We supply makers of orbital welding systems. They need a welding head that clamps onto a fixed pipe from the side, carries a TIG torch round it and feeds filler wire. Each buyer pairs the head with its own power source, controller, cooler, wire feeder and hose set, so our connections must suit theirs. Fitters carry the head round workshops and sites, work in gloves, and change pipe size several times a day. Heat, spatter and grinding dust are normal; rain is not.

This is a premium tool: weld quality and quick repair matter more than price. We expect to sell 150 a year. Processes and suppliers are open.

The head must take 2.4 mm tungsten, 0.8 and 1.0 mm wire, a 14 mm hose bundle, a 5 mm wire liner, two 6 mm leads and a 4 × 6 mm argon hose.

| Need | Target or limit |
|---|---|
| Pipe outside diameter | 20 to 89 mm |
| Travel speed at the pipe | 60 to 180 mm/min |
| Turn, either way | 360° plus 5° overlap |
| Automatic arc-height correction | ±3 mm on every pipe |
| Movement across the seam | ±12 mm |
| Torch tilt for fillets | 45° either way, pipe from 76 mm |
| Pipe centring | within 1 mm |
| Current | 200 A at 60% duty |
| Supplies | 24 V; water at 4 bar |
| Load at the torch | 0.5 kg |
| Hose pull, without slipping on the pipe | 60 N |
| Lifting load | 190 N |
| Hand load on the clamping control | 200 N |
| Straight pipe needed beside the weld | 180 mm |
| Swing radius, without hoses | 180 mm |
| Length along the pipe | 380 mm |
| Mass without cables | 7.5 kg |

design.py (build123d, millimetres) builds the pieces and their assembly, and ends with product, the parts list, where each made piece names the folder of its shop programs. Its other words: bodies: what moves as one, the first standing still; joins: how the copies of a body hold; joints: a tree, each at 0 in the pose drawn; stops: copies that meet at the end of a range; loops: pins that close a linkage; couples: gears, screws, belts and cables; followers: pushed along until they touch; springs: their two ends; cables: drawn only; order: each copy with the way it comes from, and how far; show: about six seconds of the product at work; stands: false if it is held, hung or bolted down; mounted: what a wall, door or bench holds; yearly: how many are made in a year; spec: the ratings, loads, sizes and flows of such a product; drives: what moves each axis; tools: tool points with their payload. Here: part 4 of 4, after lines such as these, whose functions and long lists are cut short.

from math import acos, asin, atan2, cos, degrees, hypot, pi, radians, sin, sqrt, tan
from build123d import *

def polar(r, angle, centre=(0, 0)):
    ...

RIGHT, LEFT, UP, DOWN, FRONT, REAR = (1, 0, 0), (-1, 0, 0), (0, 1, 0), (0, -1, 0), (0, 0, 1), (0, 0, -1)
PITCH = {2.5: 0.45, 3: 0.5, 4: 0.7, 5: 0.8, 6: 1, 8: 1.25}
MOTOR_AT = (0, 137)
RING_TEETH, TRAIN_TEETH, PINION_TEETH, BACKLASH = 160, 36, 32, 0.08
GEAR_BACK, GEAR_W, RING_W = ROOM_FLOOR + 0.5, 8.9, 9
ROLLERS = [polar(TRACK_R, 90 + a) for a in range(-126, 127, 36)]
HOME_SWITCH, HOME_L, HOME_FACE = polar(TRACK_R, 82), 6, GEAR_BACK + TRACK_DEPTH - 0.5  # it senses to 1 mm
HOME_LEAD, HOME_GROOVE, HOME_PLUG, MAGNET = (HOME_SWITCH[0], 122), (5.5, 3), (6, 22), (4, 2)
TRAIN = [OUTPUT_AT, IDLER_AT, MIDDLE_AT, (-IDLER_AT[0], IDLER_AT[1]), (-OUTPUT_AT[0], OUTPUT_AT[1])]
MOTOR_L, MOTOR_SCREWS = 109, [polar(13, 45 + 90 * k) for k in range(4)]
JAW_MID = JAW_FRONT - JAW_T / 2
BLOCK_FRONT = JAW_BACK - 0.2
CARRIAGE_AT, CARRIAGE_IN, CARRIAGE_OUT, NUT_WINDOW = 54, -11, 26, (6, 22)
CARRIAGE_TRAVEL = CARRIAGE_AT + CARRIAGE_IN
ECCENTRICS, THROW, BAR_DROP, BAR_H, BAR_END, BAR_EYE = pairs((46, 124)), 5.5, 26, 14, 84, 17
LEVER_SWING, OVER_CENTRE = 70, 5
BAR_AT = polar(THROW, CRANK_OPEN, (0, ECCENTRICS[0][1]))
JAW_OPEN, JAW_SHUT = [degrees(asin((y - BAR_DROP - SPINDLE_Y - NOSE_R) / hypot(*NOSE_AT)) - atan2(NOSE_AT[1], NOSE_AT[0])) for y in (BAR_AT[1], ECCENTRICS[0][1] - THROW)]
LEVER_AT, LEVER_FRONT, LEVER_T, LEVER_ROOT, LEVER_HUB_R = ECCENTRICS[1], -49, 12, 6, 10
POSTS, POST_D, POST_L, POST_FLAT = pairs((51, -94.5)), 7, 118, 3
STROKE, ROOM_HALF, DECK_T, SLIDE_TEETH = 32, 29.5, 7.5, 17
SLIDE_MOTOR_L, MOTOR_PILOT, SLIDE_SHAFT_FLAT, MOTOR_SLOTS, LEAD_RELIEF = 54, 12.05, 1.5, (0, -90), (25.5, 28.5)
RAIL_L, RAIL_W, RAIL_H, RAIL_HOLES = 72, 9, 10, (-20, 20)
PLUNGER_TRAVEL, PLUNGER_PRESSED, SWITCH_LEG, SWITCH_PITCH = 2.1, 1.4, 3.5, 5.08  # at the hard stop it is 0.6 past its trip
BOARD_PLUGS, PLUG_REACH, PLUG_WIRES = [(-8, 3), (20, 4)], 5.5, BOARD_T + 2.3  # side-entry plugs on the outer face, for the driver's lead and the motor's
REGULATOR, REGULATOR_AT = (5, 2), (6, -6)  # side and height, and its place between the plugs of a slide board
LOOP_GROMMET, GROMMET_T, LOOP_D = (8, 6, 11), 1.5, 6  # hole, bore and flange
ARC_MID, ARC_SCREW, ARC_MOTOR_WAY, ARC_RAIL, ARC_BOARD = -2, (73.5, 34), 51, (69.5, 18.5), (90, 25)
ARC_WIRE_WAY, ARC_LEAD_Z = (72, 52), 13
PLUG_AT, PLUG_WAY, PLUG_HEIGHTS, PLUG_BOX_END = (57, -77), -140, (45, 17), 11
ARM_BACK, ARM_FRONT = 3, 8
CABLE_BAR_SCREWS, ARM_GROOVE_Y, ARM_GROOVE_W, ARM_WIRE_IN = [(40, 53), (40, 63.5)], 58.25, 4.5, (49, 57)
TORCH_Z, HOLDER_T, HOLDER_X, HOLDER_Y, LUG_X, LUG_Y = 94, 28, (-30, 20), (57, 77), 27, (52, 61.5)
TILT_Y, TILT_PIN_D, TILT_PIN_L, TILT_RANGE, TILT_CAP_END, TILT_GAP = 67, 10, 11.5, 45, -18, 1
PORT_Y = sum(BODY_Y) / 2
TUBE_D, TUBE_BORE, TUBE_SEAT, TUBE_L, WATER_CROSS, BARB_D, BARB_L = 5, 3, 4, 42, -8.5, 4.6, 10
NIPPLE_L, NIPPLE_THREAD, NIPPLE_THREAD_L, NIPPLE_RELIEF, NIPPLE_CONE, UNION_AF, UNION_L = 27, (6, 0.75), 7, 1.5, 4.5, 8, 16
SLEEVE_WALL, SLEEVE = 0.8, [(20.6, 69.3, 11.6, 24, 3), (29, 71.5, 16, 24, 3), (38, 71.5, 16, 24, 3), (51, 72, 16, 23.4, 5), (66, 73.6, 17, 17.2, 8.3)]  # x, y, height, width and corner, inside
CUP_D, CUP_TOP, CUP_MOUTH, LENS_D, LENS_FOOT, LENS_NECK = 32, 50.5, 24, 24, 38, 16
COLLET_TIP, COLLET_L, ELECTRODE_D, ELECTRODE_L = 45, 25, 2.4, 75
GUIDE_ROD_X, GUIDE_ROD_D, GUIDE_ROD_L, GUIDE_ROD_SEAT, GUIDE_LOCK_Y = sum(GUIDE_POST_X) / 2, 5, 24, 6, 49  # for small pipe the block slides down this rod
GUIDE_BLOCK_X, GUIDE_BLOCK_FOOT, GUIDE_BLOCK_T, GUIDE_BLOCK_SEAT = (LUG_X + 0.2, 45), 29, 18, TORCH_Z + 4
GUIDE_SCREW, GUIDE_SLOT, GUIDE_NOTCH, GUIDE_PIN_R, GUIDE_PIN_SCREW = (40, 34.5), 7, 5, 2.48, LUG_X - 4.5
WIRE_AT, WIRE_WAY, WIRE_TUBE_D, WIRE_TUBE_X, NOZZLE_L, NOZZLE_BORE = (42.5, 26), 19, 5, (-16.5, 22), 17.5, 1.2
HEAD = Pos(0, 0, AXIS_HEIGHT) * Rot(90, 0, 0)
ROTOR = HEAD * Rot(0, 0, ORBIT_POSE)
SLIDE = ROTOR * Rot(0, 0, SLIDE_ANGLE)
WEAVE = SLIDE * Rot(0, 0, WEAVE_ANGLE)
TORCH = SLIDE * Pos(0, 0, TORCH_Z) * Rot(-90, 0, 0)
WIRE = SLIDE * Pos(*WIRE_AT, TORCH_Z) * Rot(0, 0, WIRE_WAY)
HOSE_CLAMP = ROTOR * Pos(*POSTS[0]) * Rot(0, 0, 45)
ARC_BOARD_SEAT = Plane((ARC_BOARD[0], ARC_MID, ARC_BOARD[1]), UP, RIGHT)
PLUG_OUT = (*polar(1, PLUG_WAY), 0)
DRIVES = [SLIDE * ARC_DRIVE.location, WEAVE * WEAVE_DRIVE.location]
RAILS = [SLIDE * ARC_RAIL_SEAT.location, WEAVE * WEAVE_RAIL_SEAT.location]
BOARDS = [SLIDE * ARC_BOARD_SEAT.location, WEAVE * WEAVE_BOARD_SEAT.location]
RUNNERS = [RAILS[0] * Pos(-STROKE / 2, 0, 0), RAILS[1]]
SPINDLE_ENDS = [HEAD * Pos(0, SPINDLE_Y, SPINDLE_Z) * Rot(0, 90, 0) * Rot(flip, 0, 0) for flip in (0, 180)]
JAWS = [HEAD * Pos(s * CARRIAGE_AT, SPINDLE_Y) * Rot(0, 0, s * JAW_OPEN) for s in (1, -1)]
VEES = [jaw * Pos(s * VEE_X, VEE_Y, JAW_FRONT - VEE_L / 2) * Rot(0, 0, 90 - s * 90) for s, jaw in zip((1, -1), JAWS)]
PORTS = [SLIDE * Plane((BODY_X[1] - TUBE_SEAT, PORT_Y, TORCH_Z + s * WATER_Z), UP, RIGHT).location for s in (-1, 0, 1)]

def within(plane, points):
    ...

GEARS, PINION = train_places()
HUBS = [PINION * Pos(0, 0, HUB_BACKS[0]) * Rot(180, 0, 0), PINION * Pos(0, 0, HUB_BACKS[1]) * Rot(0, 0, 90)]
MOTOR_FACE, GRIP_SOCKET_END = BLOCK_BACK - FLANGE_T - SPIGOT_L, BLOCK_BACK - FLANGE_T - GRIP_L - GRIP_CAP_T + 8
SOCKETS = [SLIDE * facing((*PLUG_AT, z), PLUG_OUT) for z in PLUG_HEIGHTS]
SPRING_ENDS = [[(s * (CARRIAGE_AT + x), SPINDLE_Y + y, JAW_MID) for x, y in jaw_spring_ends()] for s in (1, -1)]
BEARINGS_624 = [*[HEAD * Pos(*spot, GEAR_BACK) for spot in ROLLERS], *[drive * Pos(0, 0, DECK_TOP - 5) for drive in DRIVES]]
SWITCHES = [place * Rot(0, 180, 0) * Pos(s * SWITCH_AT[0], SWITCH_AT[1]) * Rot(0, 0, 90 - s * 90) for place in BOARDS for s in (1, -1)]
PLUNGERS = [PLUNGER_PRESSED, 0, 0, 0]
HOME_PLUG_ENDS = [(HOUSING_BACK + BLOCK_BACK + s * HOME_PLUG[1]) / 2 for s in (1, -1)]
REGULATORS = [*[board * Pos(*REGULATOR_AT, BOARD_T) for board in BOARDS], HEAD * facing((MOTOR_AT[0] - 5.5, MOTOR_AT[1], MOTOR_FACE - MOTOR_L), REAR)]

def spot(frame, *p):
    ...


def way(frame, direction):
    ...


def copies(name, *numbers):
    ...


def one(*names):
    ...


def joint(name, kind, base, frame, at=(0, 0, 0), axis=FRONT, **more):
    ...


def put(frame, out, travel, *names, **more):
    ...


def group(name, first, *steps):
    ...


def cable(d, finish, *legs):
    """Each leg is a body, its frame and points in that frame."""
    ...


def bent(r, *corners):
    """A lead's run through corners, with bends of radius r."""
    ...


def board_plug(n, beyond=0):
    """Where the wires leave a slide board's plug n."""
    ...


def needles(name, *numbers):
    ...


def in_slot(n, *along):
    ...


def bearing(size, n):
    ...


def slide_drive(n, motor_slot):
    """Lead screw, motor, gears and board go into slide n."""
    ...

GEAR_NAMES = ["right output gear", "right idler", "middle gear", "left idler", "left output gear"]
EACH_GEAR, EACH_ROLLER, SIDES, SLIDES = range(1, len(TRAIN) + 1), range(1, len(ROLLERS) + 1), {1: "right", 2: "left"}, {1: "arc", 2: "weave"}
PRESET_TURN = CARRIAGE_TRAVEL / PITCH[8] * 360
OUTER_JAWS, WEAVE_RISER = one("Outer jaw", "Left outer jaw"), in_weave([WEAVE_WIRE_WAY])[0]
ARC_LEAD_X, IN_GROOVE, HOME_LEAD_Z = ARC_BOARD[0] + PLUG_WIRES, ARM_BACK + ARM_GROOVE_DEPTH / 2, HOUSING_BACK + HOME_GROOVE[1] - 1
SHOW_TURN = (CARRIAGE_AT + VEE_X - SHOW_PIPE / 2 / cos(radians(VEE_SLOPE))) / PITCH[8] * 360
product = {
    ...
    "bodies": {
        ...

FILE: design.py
        "arc": [*one("Arc block", "Arm bracket", "Bracket screw", "Runner", "Arm", "Cable bar", "Weave frame", "Weave cap", "Weave shell", "Cap top screw", "Cap side screw", "Cap end screw"), "Bearing 624 outer-10",
                *[f"{name}-2" for name in ("Rail", "Slide motor", "Slide board", "Regulator", "Keeper screw", "Washer", "Bearing 684 outer")],
                *[c for name in ("Limit switch", "Rail screw", "Board screw") for c in copies(name, 3, 4)],
                *[c for name in ("Arc block screw", "Cable bar screw", "Weave frame screw", "Shell screw") for c in copies(name)],
                *copies("Bracket dowel", 1, 2), *copies("Runner screw", 1, 2, 3, 4), *copies("Slide motor screw", 5, 6, 7, 8)],
        "weave": ["Weave block-1", "Runner-2", "Torch arm-1", "Tilt stop-1", *copies("Runner screw", 5, 6, 7, 8), *copies("Torch arm screw")],
        "tilt": [*one("Torch holder", "Tilt cap", "Torch body", "Torch plug", "Gas lens", "Screen", "Insulator", "Cup", "Collet", "Cap stem", "Back cap", "O-ring",
                      "Torch tube", "Sleeve", "Guide post", "Guide rod", "Guide pin screw"), *[c for name in ("Torch nipple", "Hose union", "Tilt insert", "Tilt screw") for c in copies(name, 1, 2)]],
        "guide drop": one("Guide block", "Guide lock screw"),
        "wire height": [*one("Nozzle clamp", "Wire tube", "Wire nozzle", "Liner coupling", "Wire height screw", "Wire tube screw"), "Washer-3", *copies("Liner screw")],
        "stick-out": ["Electrode-1"],
        **{f"{name} screw": [f"Lead screw-{n}", f"Slide gear-{2 * n - 1}", f"Gear screw-{2 * n - 1}", f"Bearing 624 inner-{len(ROLLERS) + n}", f"Bearing 684 inner-{n}"] for n, name in SLIDES.items()},
        **{f"{name} motor": [f"Slide motor shaft-{n}", f"Slide gear-{2 * n}", f"Gear screw-{2 * n}"] for n, name in SLIDES.items()},
        **{f"plunger {n}": [f"Plunger-{n}"] for n in (1, 2, 3, 4)},
        "pinion": [*one("Drive pinion", "Shear piece", "Orbit motor shaft", "Bearing 688 inner"), "Bearing 684 inner-3", *copies("Coupling hub", 1, 2), *copies("Hub screw")],
        **{name: [f"Train gear-{n}", f"Needle cup-{n}"] for n, name in zip(EACH_GEAR, GEAR_NAMES)},
        **{f"roller {n}": [f"Bearing 624 outer-{n}"] for n in EACH_ROLLER},
        "preset": ["Spindle-1", *copies("Knob", 1, 2), *copies("Knob screw")],
        **{f"{side} carriage": [f"Carriage-{n}", f"{side.title()} nut-1"] for n, side in SIDES.items()},
        **{f"{side} jaw": [OUTER_JAWS[n - 1], f"Inner jaw-{n}", f"Jaw screw-{n}"] for n, side in SIDES.items()},
        "lever": [*one("Lever", "Lever eccentric", "Lever pin"), *copies("Journal needles", 2, 4), "Cam needles-2"],
        "idle eccentric": ["Idle eccentric-1", *copies("Journal needles", 1, 3), "Cam needles-1"],
        "toggle bar": ["Toggle bar-1", *copies("Cam cup", 1, 2)],
    },
    "joins": [
        # Set screws, and all screws on the rotor, go in with medium threadlocker, which is no join here
        *[[c, "Housing-1", "press"] for c in (*copies("Gear pin", *EACH_GEAR), *copies("Roller pin", *EACH_ROLLER), *copies("Journal cup", 1, 2), *copies("Block dowel", 1, 2), "Bearing 688 outer-1")],
        *[[c, "Clamp block-1", "press"] for c in (*copies("Journal cup", 3, 4), *copies("Lever stop", 1, 2))],
        *[[f"{name}-{n}", f"{into}-1", "press"] for name, into in (("Cam cup", "Toggle bar"), ("Bracket dowel", "Arm bracket"), ("Tilt insert", "Torch holder")) for n in (1, 2)],
        *[[f"Needle cup-{n}", f"Train gear-{n}", "press"] for n in EACH_GEAR],
        *[[f"Bearing 624 inner-{n}", f"Roller pin-{n}", "press"] for n in EACH_ROLLER],
        *[[f"Bearing {c}", f"Lead screw-{n}", "press"] for n in SLIDES for c in (f"624 inner-{len(ROLLERS) + n}", f"684 inner-{n}")],
        ["Bearing 684 outer-3", "Gear cover-1", "press"], ["Bearing 688 inner-1", "Drive pinion-1", "press"], ["Bearing 684 inner-3", "Drive pinion-1", "press"], ["Lever pin-1", "Lever-1", "press"],
        *[[f"Ring dowel-{n}", "Ring gear-1", "press"] for n in (1, 2)], *[[f"Arc dowel-{n}", "Rotor plate-1", "press"] for n in (1, 2)],
        *[[f"Limit switch-{n}", f"Slide board-{(n + 1) // 2}", "solder"] for n in (1, 2, 3, 4)],
        *[[f"Regulator-{n}", f"Slide board-{n}", "solder"] for n in SLIDES], ["Regulator-3", "Orbit motor-1", "glue"],  # epoxy
        *[[f"Knob plunger-{n}", f"Spindle plate-{n}", "press"] for n in SIDES],
        *[[c, "Torch body-1", "solder"] for c in (*copies("Torch nipple", 1, 2), *one("Torch tube", "Torch plug"))],  # silver solder
        *[[c, "Housing-1", "glue"] for c in one("Home switch", "Lead cover", "Wear strip")], ["Wear strip-2", "Gear cover-1", "glue"], ["Home magnet-1", "Ring gear-1", "glue"],  # epoxy
        ["Torch body-1", "Torch holder-1", "glue"], ["Cap stem-1", "Back cap-1", "glue"], ["Sleeve-1", "Hose union-1", "glue"],
        ["Screen-1", "Gas lens-1", "press"], ["Tilt stop-1", "Torch arm-1", "press"], ["Guide rod-1", "Guide post-1", "press"],
    ],
    "joints": [
        joint("orbit", "hinge", "frame", HEAD, (0, 0, GEAR_BACK), range=[-370, 370]),
        joint("arc", "slide", "orbit", RUNNERS[0], (0, 0, RAIL_H), RIGHT, range=[0, STROKE]),
        joint("weave", "slide", "arc", RUNNERS[1], (0, 0, RAIL_H), RIGHT, range=[-STROKE / 2, STROKE / 2]),
        joint("tilt", "hinge", "weave", SLIDE, (HOLDER_X[0] + TILT_PIN_L / 2, TILT_Y, TORCH_Z), RIGHT, range=[-TILT_RANGE, TILT_RANGE], holds_by=one("Tilt cap", "Torch arm")),
        joint("stick-out", "slide", "tilt", TORCH, (0, 0, COLLET_TIP), REAR, range=[0, CUP_MOUTH + ELECTRODE_L - COLLET_TIP], comes_out=True, holds_by=one("Collet", "Electrode")),
        # The wire is also swung sideways on the guide post and slid in its clamp; both settings are drawn screwed tight
        joint("guide drop", "slide", "tilt", SLIDE, (GUIDE_ROD_X, GUIDE_LOCK_Y, TORCH_Z), DOWN, range=[0, GUIDE_ROD_L - GUIDE_ROD_SEAT], comes_out=True, holds_by=one("Guide lock screw", "Guide rod")),
        joint("wire height", "slide", "guide drop", SLIDE, (*GUIDE_SCREW, GUIDE_BLOCK_SEAT), UP, range=[0, GUIDE_SLOT], holds_by=one("Guide block", "Nozzle clamp")),
        *[joint(f"{name} {part}", "hinge", base, drive, (x, 0, ROOM_HALF)) for name, base, drive in zip(SLIDES.values(), ("orbit", "arc"), DRIVES) for part, x in (("screw", 0), ("motor", SLIDE_TEETH))],
        *[joint(f"plunger {n}", "slide", base, place, (-4, 0, 2.9), RIGHT, range=[-pressed, PLUNGER_TRAVEL - pressed])
          for n, (base, place, pressed) in enumerate(zip(("orbit", "orbit", "arc", "arc"), SWITCHES, PLUNGERS), 1)],
        joint("pinion", "hinge", "frame", PINION, (0, 0, GEAR_BACK)),
        *[joint(name, "hinge", "frame", place, (0, 0, GEAR_W / 2)) for name, place in zip(GEAR_NAMES, GEARS)],
        *[joint(f"roller {n}", "hinge", "frame", place, (0, 0, 2.5)) for n, place in zip(EACH_ROLLER, BEARINGS_624)],
        joint("preset", "hinge", "frame", SPINDLE_ENDS[0], range=[0, PRESET_TURN]),
        *[joint(f"{side} carriage", "slide", "frame", end, (0, 0, CARRIAGE_AT), REAR, range=[0, CARRIAGE_TRAVEL]) for side, end in zip(SIDES.values(), SPINDLE_ENDS)],
        *[joint(f"{side} jaw", "hinge", f"{side} carriage", place, (0, 0, JAW_MID), axis, range=[0, JAW_OPEN - JAW_SHUT + 0.1]) for side, place, axis in zip(SIDES.values(), JAWS, (REAR, FRONT))],
        # The knob is set 8 clicks, or 2 turns, past where the shut jaws touch the pipe. The lever then bends the jaws' arms, and stays shut past centre with about 1.3 kN a jaw.
        # With no pipe the jaw springs raise it
        joint("lever", "hinge", "frame", HEAD, (*LEVER_AT, BLOCK_FRONT), range=[0, LEVER_SWING], holds_by="hand"),
        joint("idle eccentric", "hinge", "frame", HEAD, (*ECCENTRICS[0], BLOCK_FRONT)),
        joint("toggle bar", "hinge", "lever", HEAD, (LEVER_AT[0] + BAR_AT[0], BAR_AT[1], JAW_MID)),
    ],
    "stops": [*[{"joint": "lever", "at": at, "between": ["Lever-1", f"Lever stop-{n}"]} for n, at in ((1, 0), (2, LEVER_SWING))],
              *[{"joint": "tilt", "at": s * TILT_RANGE, "between": one(half, "Tilt stop")} for s, half in ((-1, "Tilt cap"), (1, "Torch holder"))],
              *[{"joint": "arc", "at": at, "between": one("Arc block", "Arc frame")} for at in (0, STROKE)],
              *[{"joint": "weave", "at": s * STROKE / 2, "between": one("Weave block", "Weave frame")} for s in (-1, 1)]],
    "loops": [{"between": ["toggle bar", "idle eccentric"], "at": spot(HEAD, ECCENTRICS[0][0] + BAR_AT[0], BAR_AT[1], JAW_MID), "axis": way(HEAD, FRONT)}],
    "couples": [
        # Both output gears mesh with the ring, and one drives while the ring's gap passes the other; only the right one is listed
        {"follows": GEAR_NAMES[0], "drive": "orbit", "ratio": -RING_TEETH / TRAIN_TEETH, "between": ["Train gear-1", "Ring gear-1"]},
        *[{"follows": GEAR_NAMES[n], "drive": GEAR_NAMES[n - 1], "ratio": -1, "between": copies("Train gear", n + 1, n)} for n in EACH_GEAR[:-1]],
        {"follows": "pinion", "drive": "middle gear", "ratio": -TRAIN_TEETH / PINION_TEETH, "between": ["Drive pinion-1", "Train gear-3"]},
        {"follows": "arc screw", "drive": "arc", "ratio": 360 / PITCH[6], "between": ["Lead screw-1", "Arc block-1"]},
        {"follows": "weave screw", "drive": "weave", "ratio": -360 / PITCH[6], "between": ["Lead screw-2", "Weave block-1"]},
        *[{"follows": f"{name} motor", "drive": f"{name} screw", "ratio": -1, "between": copies("Slide gear", 2 * n, 2 * n - 1)} for n, name in SLIDES.items()],
        *[{"follows": f"{side} carriage", "drive": "preset", "ratio": PITCH[8] / 360, "between": [f"{side.title()} nut-1", "Spindle-1"], "left": side == "left"} for side in SIDES.values()],
    ],
    "followers": [*[{"joint": f"{side} jaw", "between": [OUTER_JAWS[n - 1], "Toggle bar-1"], "toward": -1} for n, side in SIDES.items()],
                  *[{"joint": f"plunger {n}", "between": [f"Plunger-{n}", "Arc block-1" if n < 3 else "Weave block-1"], "toward": -1} for n in (1, 2, 3, 4)]],
    "springs": [{"copy": f"Jaw spring-{n}", "from": [f"{side} carriage", spot(HEAD, *foot)], "to": [f"{side} jaw", spot(HEAD, *top)]} for (n, side), (foot, top) in zip(SIDES.items(), SPRING_ENDS)],
    "drives": [
        {"joint": "orbit", "by": one("Orbit motor", "Orbit motor shaft"), "rated": 10, "peak": 10, "speed": 19, "brake": False},
        *[{"joint": name, "by": [f"Slide motor-{n}", f"Slide motor shaft-{n}"], "rated": 60, "peak": 120, "speed": 12, "brake": False} for n, name in SLIDES.items()],
    ],
    "tools": [{"on": "Cup-1", "at": spot(TORCH, 0, 0, CUP_MOUTH), "payload_kg": 0.5}],
    # Supply, all from the power source, which has the fuses, and whose stop button cuts the arc and the three servo drivers:
    #   24 V 2 A, orbit driver: grip socket, motor lead, orbit motor; limited to 0.45 A, which gives the rated torque
    #   24 V 1 A, arc driver: rear plug, arc lead, slide board, arc motor (0.5 A rated, 0.9 A peak; limited to 0.5 A for fillets)
    #   24 V 1 A, weave driver: front plug, clear loop, groove in the arm, slide board, weave motor (0.5 A rated, 0.9 A peak)
    #   24 V 60 mA: the three regulators, on two more cores of each lead; each gives its encoder 5 V, whose signals take two cores to the driver's counter inputs
    #   5 V 10 mA, from the slide's regulator: each slide's two limit switches, normally closed, on the last two cores of its lead, to its driver's limit inputs; the slide homes on them
    #   24 V 20 mA: home switch, which sees the ring's one magnet, through the home plug and the grip socket, to the orbit driver's home input
    #   200 A at 60% duty: water-cooled power cable, union, nipple, torch body, gas lens, collet, electrode; the arc driver reads its voltage
    "cables": [
        # The power cable is the water's return; its braid, which is brazed to its union's cone beside the waterway, isn't drawn
        *[cable(6, "black rubber", ("tilt", port, (0, 0, NIPPLE_L + UNION_L - 4), (0, 0, NIPPLE_L + UNION_L)), ("tilt", SLIDE, (SLEEVE[-1][0] + 2, PORT_Y + 3, TORCH_Z + s * 4.5))) for s, port in zip((-1, 1), PORTS[::2])],
        cable(6, "black rubber", ("tilt", PORTS[1], (0, 0, TUBE_L - BARB_L + 1), (0, 0, TUBE_L + 1)), ("tilt", SLIDE, (SLEEVE[-1][0] + 2, PORT_Y + 6, TORCH_Z))),
        # Bundle, liner and leads run on for some metres to the power source and wind on the posts; they are drawn cut short
        cable(17, "black rubber", ("tilt", SLIDE, (SLEEVE[-1][0] - 2, SLEEVE[-1][1], TORCH_Z), (SLEEVE[-1][0] + 4, SLEEVE[-1][1], TORCH_Z)), ("orbit", SLIDE, (113.5, 65, 92), (157, 49, 88))),
        cable(14, "#e6e1d3 plastic", ("orbit", SLIDE, (150, 53, 88), (164, 36, 86), (166, 11, 84), (150, -33, 78), (120, -69, 72), (72, -97, 66), (32, -112, 62)),
              in_slot(0), ("orbit", SLIDE, (-74, -127, 60), (-89, -142, 60), (-99, -161, 60))),
        cable(5, "black plastic", ("wire height", WIRE, (WIRE_TUBE_X[1], 0, 0), (38, 0, 0)), ("orbit", SLIDE, (103.5, 36, 92), (138, 23, 86), (159, -8, 76), (158, -50, 64), (139, -82, 54), (113, -100, 46), (77, -111, 40)),
              in_slot(2, 50), ("orbit", SLIDE, (-72, -131, 40), (-86, -146, 44), (-95, -163, 46))),
        cable(6, "grey plastic", ("orbit", SOCKETS[0], (0, 0, 40), (0, 0, 48)), in_slot(1),
              ("orbit", SLIDE, (-68, -128, 45), (-83, -143, 46), (-93, -162, 46))),
        cable(6, "grey plastic", ("orbit", SOCKETS[1], (0, 0, 40), (0, 0, 48)), in_slot(3),
              ("orbit", SLIDE, (-66, -127, 29), (-81, -142, 32), (-91, -161, 36))),
        cable(3, "grey plastic", ("orbit", SOCKETS[1], (0, 0, -8)),
              ("orbit", SLIDE, *bent(9.5, (*polar(-13, PLUG_WAY, PLUG_AT), PLUG_HEIGHTS[1]), (ARC_LEAD_X, -44.5, ARC_LEAD_Z), *within(ARC_BOARD_SEAT, [board_plug(0, 10), board_plug(0)])))),
        cable(3, "grey plastic", ("orbit", SOCKETS[0], (0, 0, -8), (0, 0, -11)), ("orbit", SLIDE, (71, -60, 49), *[(ARC_WIRE_WAY[0], y, ARC_WIRE_WAY[1]) for y in (-46, -30, ARC_MID + ROOM_HALF - 2)])),
        cable(LOOP_D, "#cfd8dc plastic", ("orbit", SLIDE, *[(ARC_WIRE_WAY[0], y, ARC_WIRE_WAY[1]) for y in (ARC_MID + ROOM_HALF - 2, 42)], (76, 57, 52), (83, 77, 49), (92, 91, 32)),
              ("arc", SLIDE, (85, 84, 17), (68, 64, 13), (ARM_WIRE_IN[1] - 2, ARM_GROOVE_Y, ARM_FRONT))),
        cable(3, "grey plastic", ("arc", SLIDE, *bent(9, (ARM_WIRE_IN[1] - 2, ARM_GROOVE_Y, ARM_FRONT), (ARM_WIRE_IN[0] - 1, ARM_GROOVE_Y, IN_GROOVE), (-31, ARM_GROOVE_Y, IN_GROOVE), (*WEAVE_RISER, IN_GROOVE), (*WEAVE_RISER, 20))),
              ("arc", BOARDS[1], *bent(9, (BOARD_PLUGS[1][0], *board_plug(0, 10)[1:]), board_plug(0, 10), board_plug(0)))),
        *[cable(1, "grey plastic", (body, board, board_plug(1), board_plug(1, 2)), (body, drive, (*polar(11, side, (SLIDE_TEETH, 0)), -BOARD_PLUGS[1][0])))
          for body, board, drive, side in zip(("orbit", "arc"), BOARDS, DRIVES, (-80, -110))],  # the motors' flat leads
        cable(4, "grey plastic", ("frame", HEAD, (*MOTOR_AT, MOTOR_FACE - MOTOR_L), (*MOTOR_AT, GRIP_SOCKET_END))),
        cable(1.5, "grey plastic", ("frame", REGULATORS[2], (0, 0, REGULATOR[1]), (0, 0, MOTOR_FACE - MOTOR_L - GRIP_SOCKET_END))),  # the grip regulator's wires
        *[cable(1, "black plastic", ("frame", HEAD * Pos(1.1 * core, 0, 0), *bent(3.2, (*HOME_SWITCH, HOME_FACE - HOME_L), (*HOME_SWITCH, HOME_LEAD_Z), (*HOME_LEAD, HOME_LEAD_Z), (*HOME_LEAD, HOME_PLUG_ENDS[0]))))
          for core in (-1, 0, 1)],  # the home switch's three cores lie side by side
        cable(2.4, "black plastic", ("frame", HEAD, *[(*HOME_LEAD, z) for z in (HOME_PLUG_ENDS[1], MOTOR_FACE, -165)], (6, 128, -182), (2, 134, GRIP_SOCKET_END))),
    ],
    "order": [
        {"put": ["Housing-1"]},
        *[put(HEAD, REAR, 20, needles("Journal", n)) for n in (1, 2)], put(HEAD, REAR, 20, copies("Block dowel", 1, 2), "Home switch-1"), put(HEAD, REAR, 5, "Lead cover-1"),
        put(HEAD, FRONT, 25, copies("Gear pin", *EACH_GEAR), copies("Roller pin", *EACH_ROLLER), "Wear strip-1"),
        put(HEAD, FRONT, 25, bearing(688, 1)),
        *[put(HEAD, FRONT, 25, bearing(624, n)) for n in EACH_ROLLER],
        group("ring", "Ring gear-1", put(HEAD, REAR, 10, "Home magnet-1")), put(HEAD, FRONT, 25, copies("Shim", *EACH_GEAR)), put(HEAD, FRONT, 25, "@ring"),
        *[step for n, name in zip(EACH_GEAR, GEAR_NAMES) for step in (group(name, f"Train gear-{n}", put(HEAD, FRONT, 15, f"Needle cup-{n}", f"Needles-{n}")), put(HEAD, FRONT, 25, f"@{name}"))],
        put(HEAD, FRONT, 50, "Drive pinion-1"),
        put(HEAD, FRONT, 15, copies("Shim", *[len(TRAIN) + n for n in EACH_GEAR])),
        group("cover", "Gear cover-1", put(HEAD, REAR, 10, bearing(684, 3)), put(HEAD, REAR, 5, "Wear strip-2")), put(HEAD, FRONT, 20, "@cover"), put(HEAD, FRONT, 20, copies("Cover screw")),
        put(HEAD, REAR, 15, "Coupling hub-1"), put(HUBS[0], RIGHT, 10, "Hub screw-1"),
        put(HEAD, UP, 20, "Handle-1"), put(HEAD, UP, 50, copies("Handle screw")),
        group("clamp", "Clamp block-1",
              *[put(HEAD, FRONT, 25, needles("Journal", n)) for n in (3, 4)],
              group("spindle", "Spindle-1", *[step for (n, side), end in zip(SIDES.items(), SPINDLE_ENDS) for step in (
                  group(f"{side} carriage", f"Carriage-{n}", put(HEAD, REAR, 25, f"{side.title()} nut-1")),
                  put(end, FRONT, 70, f"@{side} carriage"))]),
              put(HEAD, FRONT, 35, "@spindle"),
              *[step for n, end in zip(SIDES, SPINDLE_ENDS) for step in (put(end, FRONT, 30, f"Spindle plate-{n}"), put(end, FRONT, 30, copies("Spindle plate screw", 2 * n - 1, 2 * n)),
                                                                          put(end, FRONT, 25, f"Knob plunger-{n}"), put(end, FRONT, 25, f"Knob-{n}"), put(end, RIGHT, 15, f"Knob screw-{n}"))],
              *[step for n, side in SIDES.items() for step in (
                  group(f"{side} jaw", OUTER_JAWS[n - 1], put(VEES[n - 1], LEFT, 20, f"Inner jaw-{n}"), put(VEES[n - 1], RIGHT, 20, f"Jaw screw-{n}"), put(JAWS[n - 1], DOWN, 20, f"Jaw spring-{n}")),
                  put(HEAD, FRONT, 35, f"@{side} jaw"))],
              put(HEAD, FRONT, 40, one("Idle eccentric", "Lever eccentric")), group("toggle bar", "Toggle bar-1", *[put(HEAD, FRONT, 15, needles("Cam", n)) for n in (1, 2)]), put(HEAD, FRONT, 25, "@toggle bar"),
              put(HEAD, REAR, 25, "Lever-1"), put(HEAD, LEFT, 40, "Lever pin-1"), put(HEAD, REAR, 30, copies("Lever stop", 1, 2))),
        put(HEAD, REAR, 35, "@clamp"), put(HEAD, REAR, 45, copies("Block screw")), put(HEAD, REAR, 35, "Shear piece-1", "Home plug-1"),
        group("grip", "Motor flange-1", put(HEAD, REAR, 30, one("Orbit motor", "Orbit motor shaft")), put(HEAD, REAR, 10, "Regulator-3"), put(HEAD, FRONT, 35, copies("Motor screw")),
              put(HEAD, FRONT, 15, "Coupling hub-2"), put(HUBS[1], RIGHT, 10, "Hub screw-2")),
        put(HEAD, REAR, 25, "@grip"), put(HEAD, REAR, 130, copies("Flange screw")), put(HEAD, REAR, 125, "Grip tube-1"),
        group("grip cap", "Grip cap-1", put(HEAD, REAR, 15, "Grip socket-1")), put(HEAD, REAR, 15, "@grip cap"),
        *[put(HEAD, out, 15, f"Grip screw-{n}", f"Grip cap screw-{n}") for n, out in ((1, RIGHT), (2, LEFT))],
        put(HEAD, FRONT, 15, copies("Ring dowel", 1, 2)),
        group("rotor", "Rotor plate-1", put(HEAD, FRONT, 10, "Hose guide-1", "Index tab-1", copies("Arc dowel", 1, 2)), put(HEAD, REAR, 15, copies("Hose guide screw")), put(HEAD, FRONT, 40, "Tab screw-1")),
        put(HEAD, FRONT, 15, "@rotor"), put(HEAD, FRONT, 15, copies("Ring screw")),
        group("arc frame", "Arc frame-1", put(RAILS[0], FRONT, 20, one("Rail", "Runner")),
              put(RAILS[0], FRONT, 20, "Rail screw-2"), put(RAILS[0], FRONT, 20, "Rail screw-1", aside={"Runner-1": way(RAILS[0], (STROKE, 0, 0))})),
        put(HEAD, FRONT, 15, "@arc frame"), put(HEAD, FRONT, 70, copies("Arc frame screw")), put(HEAD, FRONT, 10, "Stud washer-1"),
        group("arm", "Arm-1",
              group("weave module", "Weave frame-1", put(WEAVE, RIGHT, 30, "Rail-2", "Runner-2"),
                    *[put(RAILS[1], FRONT, 45, f"Rail screw-{n}", aside={"Runner-2": way(RAILS[1], (s * STROKE / 2, 0, 0))}) for n, s in ((3, 1), (4, -1))],
                    put(RAILS[1], FRONT, 35, "Weave block-1"), put(RAILS[1], FRONT, 35, copies("Runner screw", 5, 6, 7, 8)), *slide_drive(2, MOTOR_SLOTS[1])),
              put(HEAD, FRONT, 10, "@weave module"),
              group("bracket", "Arm bracket-1", put(HEAD, REAR, 10, copies("Bracket dowel", 1, 2))), put(HEAD, FRONT, 10, "@bracket"), put(HEAD, FRONT, 10, "Arc block-1"),
              put(HEAD, REAR, 35, copies("Weave frame screw"), copies("Arc block screw"), one("Bracket screw", "Cable bar")), put(HEAD, FRONT, 15, copies("Cable bar screw")),
              put(WEAVE, UP, 45, "Weave shell-1"), put(WEAVE, UP, 10, copies("Shell screw")), put(WEAVE, FRONT, 15, "Weave cap-1"),
              put(WEAVE, FRONT, 10, "Cap top screw-1"), put(WEAVE, DOWN, 15, "Cap side screw-1"), put(WEAVE, LEFT, 15, "Cap end screw-1")),
        {"put": ["@arm"], "path": [way(SLIDE, (-2.5, 0, 0)), way(SLIDE, (0, 0, 70))]},
        put(RAILS[0], FRONT, 25, copies("Runner screw", 1, 2, 3, 4)), put(HEAD, FRONT, 20, "Arm stud-1"), put(HEAD, REAR, 15, "Stud screw-1"),
        *slide_drive(1, MOTOR_SLOTS[0]), put(HEAD, FRONT, 20, "Loop grommet-1"),
        group("plug box", "Plug box-1", put(SLIDE, PLUG_OUT, 15, copies("Socket", 1, 2))), put(HEAD, FRONT, 70, "@plug box"), put(HEAD, REAR, 15, copies("Plug box screw")),
        put(HEAD, FRONT, 70, "Arc cover-1"), put(HEAD, FRONT, 10, "Arc top screw-1"), put(SLIDE, RIGHT, 15, "Arc side screw-1"),
        put(SLIDE, PLUG_OUT, 15, copies("Plug", 1, 2)),
        put(WEAVE, RIGHT, 15, "Torch arm-1"), put(WEAVE, RIGHT, 20, copies("Torch arm screw")), put(SLIDE, RIGHT, 10, "Tilt stop-1"),
        group("torch", "Torch holder-1",
              group("torch body", "Torch body-1", put(SLIDE, RIGHT, 10, "Torch tube-1", copies("Torch nipple", 1, 2)), put(SLIDE, FRONT, 5, "Torch plug-1")),
              put(SLIDE, RIGHT, 45, "@torch body"), put(SLIDE, DOWN, 10, copies("Tilt insert", 1, 2)),
              group("gas lens", "Gas lens-1", put(TORCH, REAR, 5, "Screen-1"), put(TORCH, FRONT, 25, "Insulator-1")),
              put(TORCH, REAR, 25, "@gas lens"), put(TORCH, REAR, 20, "Cup-1"), put(TORCH, FRONT, 40, "Collet-1"), put(TORCH, FRONT, 60, "Electrode-1"),
              group("back cap", "Cap stem-1", put(TORCH, FRONT, 15, "O-ring-1"), put(TORCH, FRONT, 15, "Back cap-1")), put(TORCH, FRONT, 60, "@back cap"),
              put(SLIDE, RIGHT, 25, copies("Hose union", 1, 2)), put(SLIDE, RIGHT, 40, "Sleeve-1"),
              group("wire guide", "Guide block-1", group("guide post", "Guide post-1", put(SLIDE, DOWN, 10, "Guide rod-1")), put(SLIDE, UP, 20, "@guide post"),
                    put(SLIDE, REAR, 10, "Guide lock screw-1"), put(SLIDE, REAR, 20, "Nozzle clamp-1"),
                    put(SLIDE, FRONT, 5, "Washer-3"), put(SLIDE, FRONT, 20, "Wire height screw-1"),
                    group("wire tube", "Wire tube-1", put(WIRE, LEFT, 10, "Wire nozzle-1")), put(WIRE, LEFT, 45, "@wire tube"), put(WIRE, DOWN, 15, "Wire tube screw-1"),
                    put(WIRE, RIGHT, 15, "Liner coupling-1"), put(WIRE, FRONT, 10, copies("Liner screw"))),
              put(SLIDE, RIGHT, 15, "@wire guide"), put(SLIDE, REAR, 15, "Guide pin screw-1")),
        put(SLIDE, RIGHT, 15, "@torch"), put(SLIDE, UP, 15, "Tilt cap-1"), put(SLIDE, UP, 25, copies("Tilt screw")),
        put(HEAD, FRONT, 15, copies("Post", 1, 2)),
        put(HEAD, FRONT, 120, "Hose clamp-1"), put(HOSE_CLAMP, DOWN, 25, copies("Hose clamp screw")), put(HEAD, FRONT, 15, copies("Post disc", 1, 2)), put(HEAD, FRONT, 15, copies("Dome nut", 1, 2)),
        put(HOSE_CLAMP, DOWN, 10, "Hose lid-1"), put(HOSE_CLAMP, DOWN, 15, copies("Hose lid screw")),
    ],
    "show": [
        {"move": {"arc": 28}, "seconds": 0.8}, {"move": {"stick-out": 11, "wire height": 2, "preset": SHOW_TURN}, "seconds": 0.8}, {"move": {"lever": LEVER_SWING}, "seconds": 0.6},
        {"move": {"arc": 11}, "seconds": 0.5},
        *[{"move": {"orbit": 45 * k, "weave": 8 * (-1) ** k}, "seconds": 0.45, "steady": True} for k in range(1, 9)],
        {"move": {"arc": 28, "weave": 0}, "seconds": 0.5},
    ],
    "stands": False,
    "mounted": ["Housing-1"],  # it hangs on the pipe by its jaws
    "spec": {
        "grams": 6000, "size": [None, 341, None], "volts": 24,
        "loads": [{"joint": "lever", "newtons": 200}, {"on": "Handle-1", "newtons": 190, "way": [0, 0, 1]}, {"in": "Torch body-1", "bar": 4},
                  {"on": "Post-1", "newtons": 60, "way": [1, 0, 0], "at": spot(ROTOR, *POSTS[0], POST_L)},
                  {"on": "Inner jaw-1", "newtons": 1300, "way": way(VEES[0], RIGHT), "at": spot(VEES[0], -6, 10, 0)}],
        "flows": [{"of": "water", "bar": 4, "in": spot(PORTS[0], 0, 0, NIPPLE_L + 5), "out": spot(PORTS[2], 0, 0, NIPPLE_L + 5), "bore": 2},
                  {"of": "argon", "bar": 0.2, "in": spot(PORTS[1], 0, 0, TUBE_L - 1), "out": spot(TORCH, 5, 0, CUP_MOUTH + 1), "bore": 0.6}],
    },
}
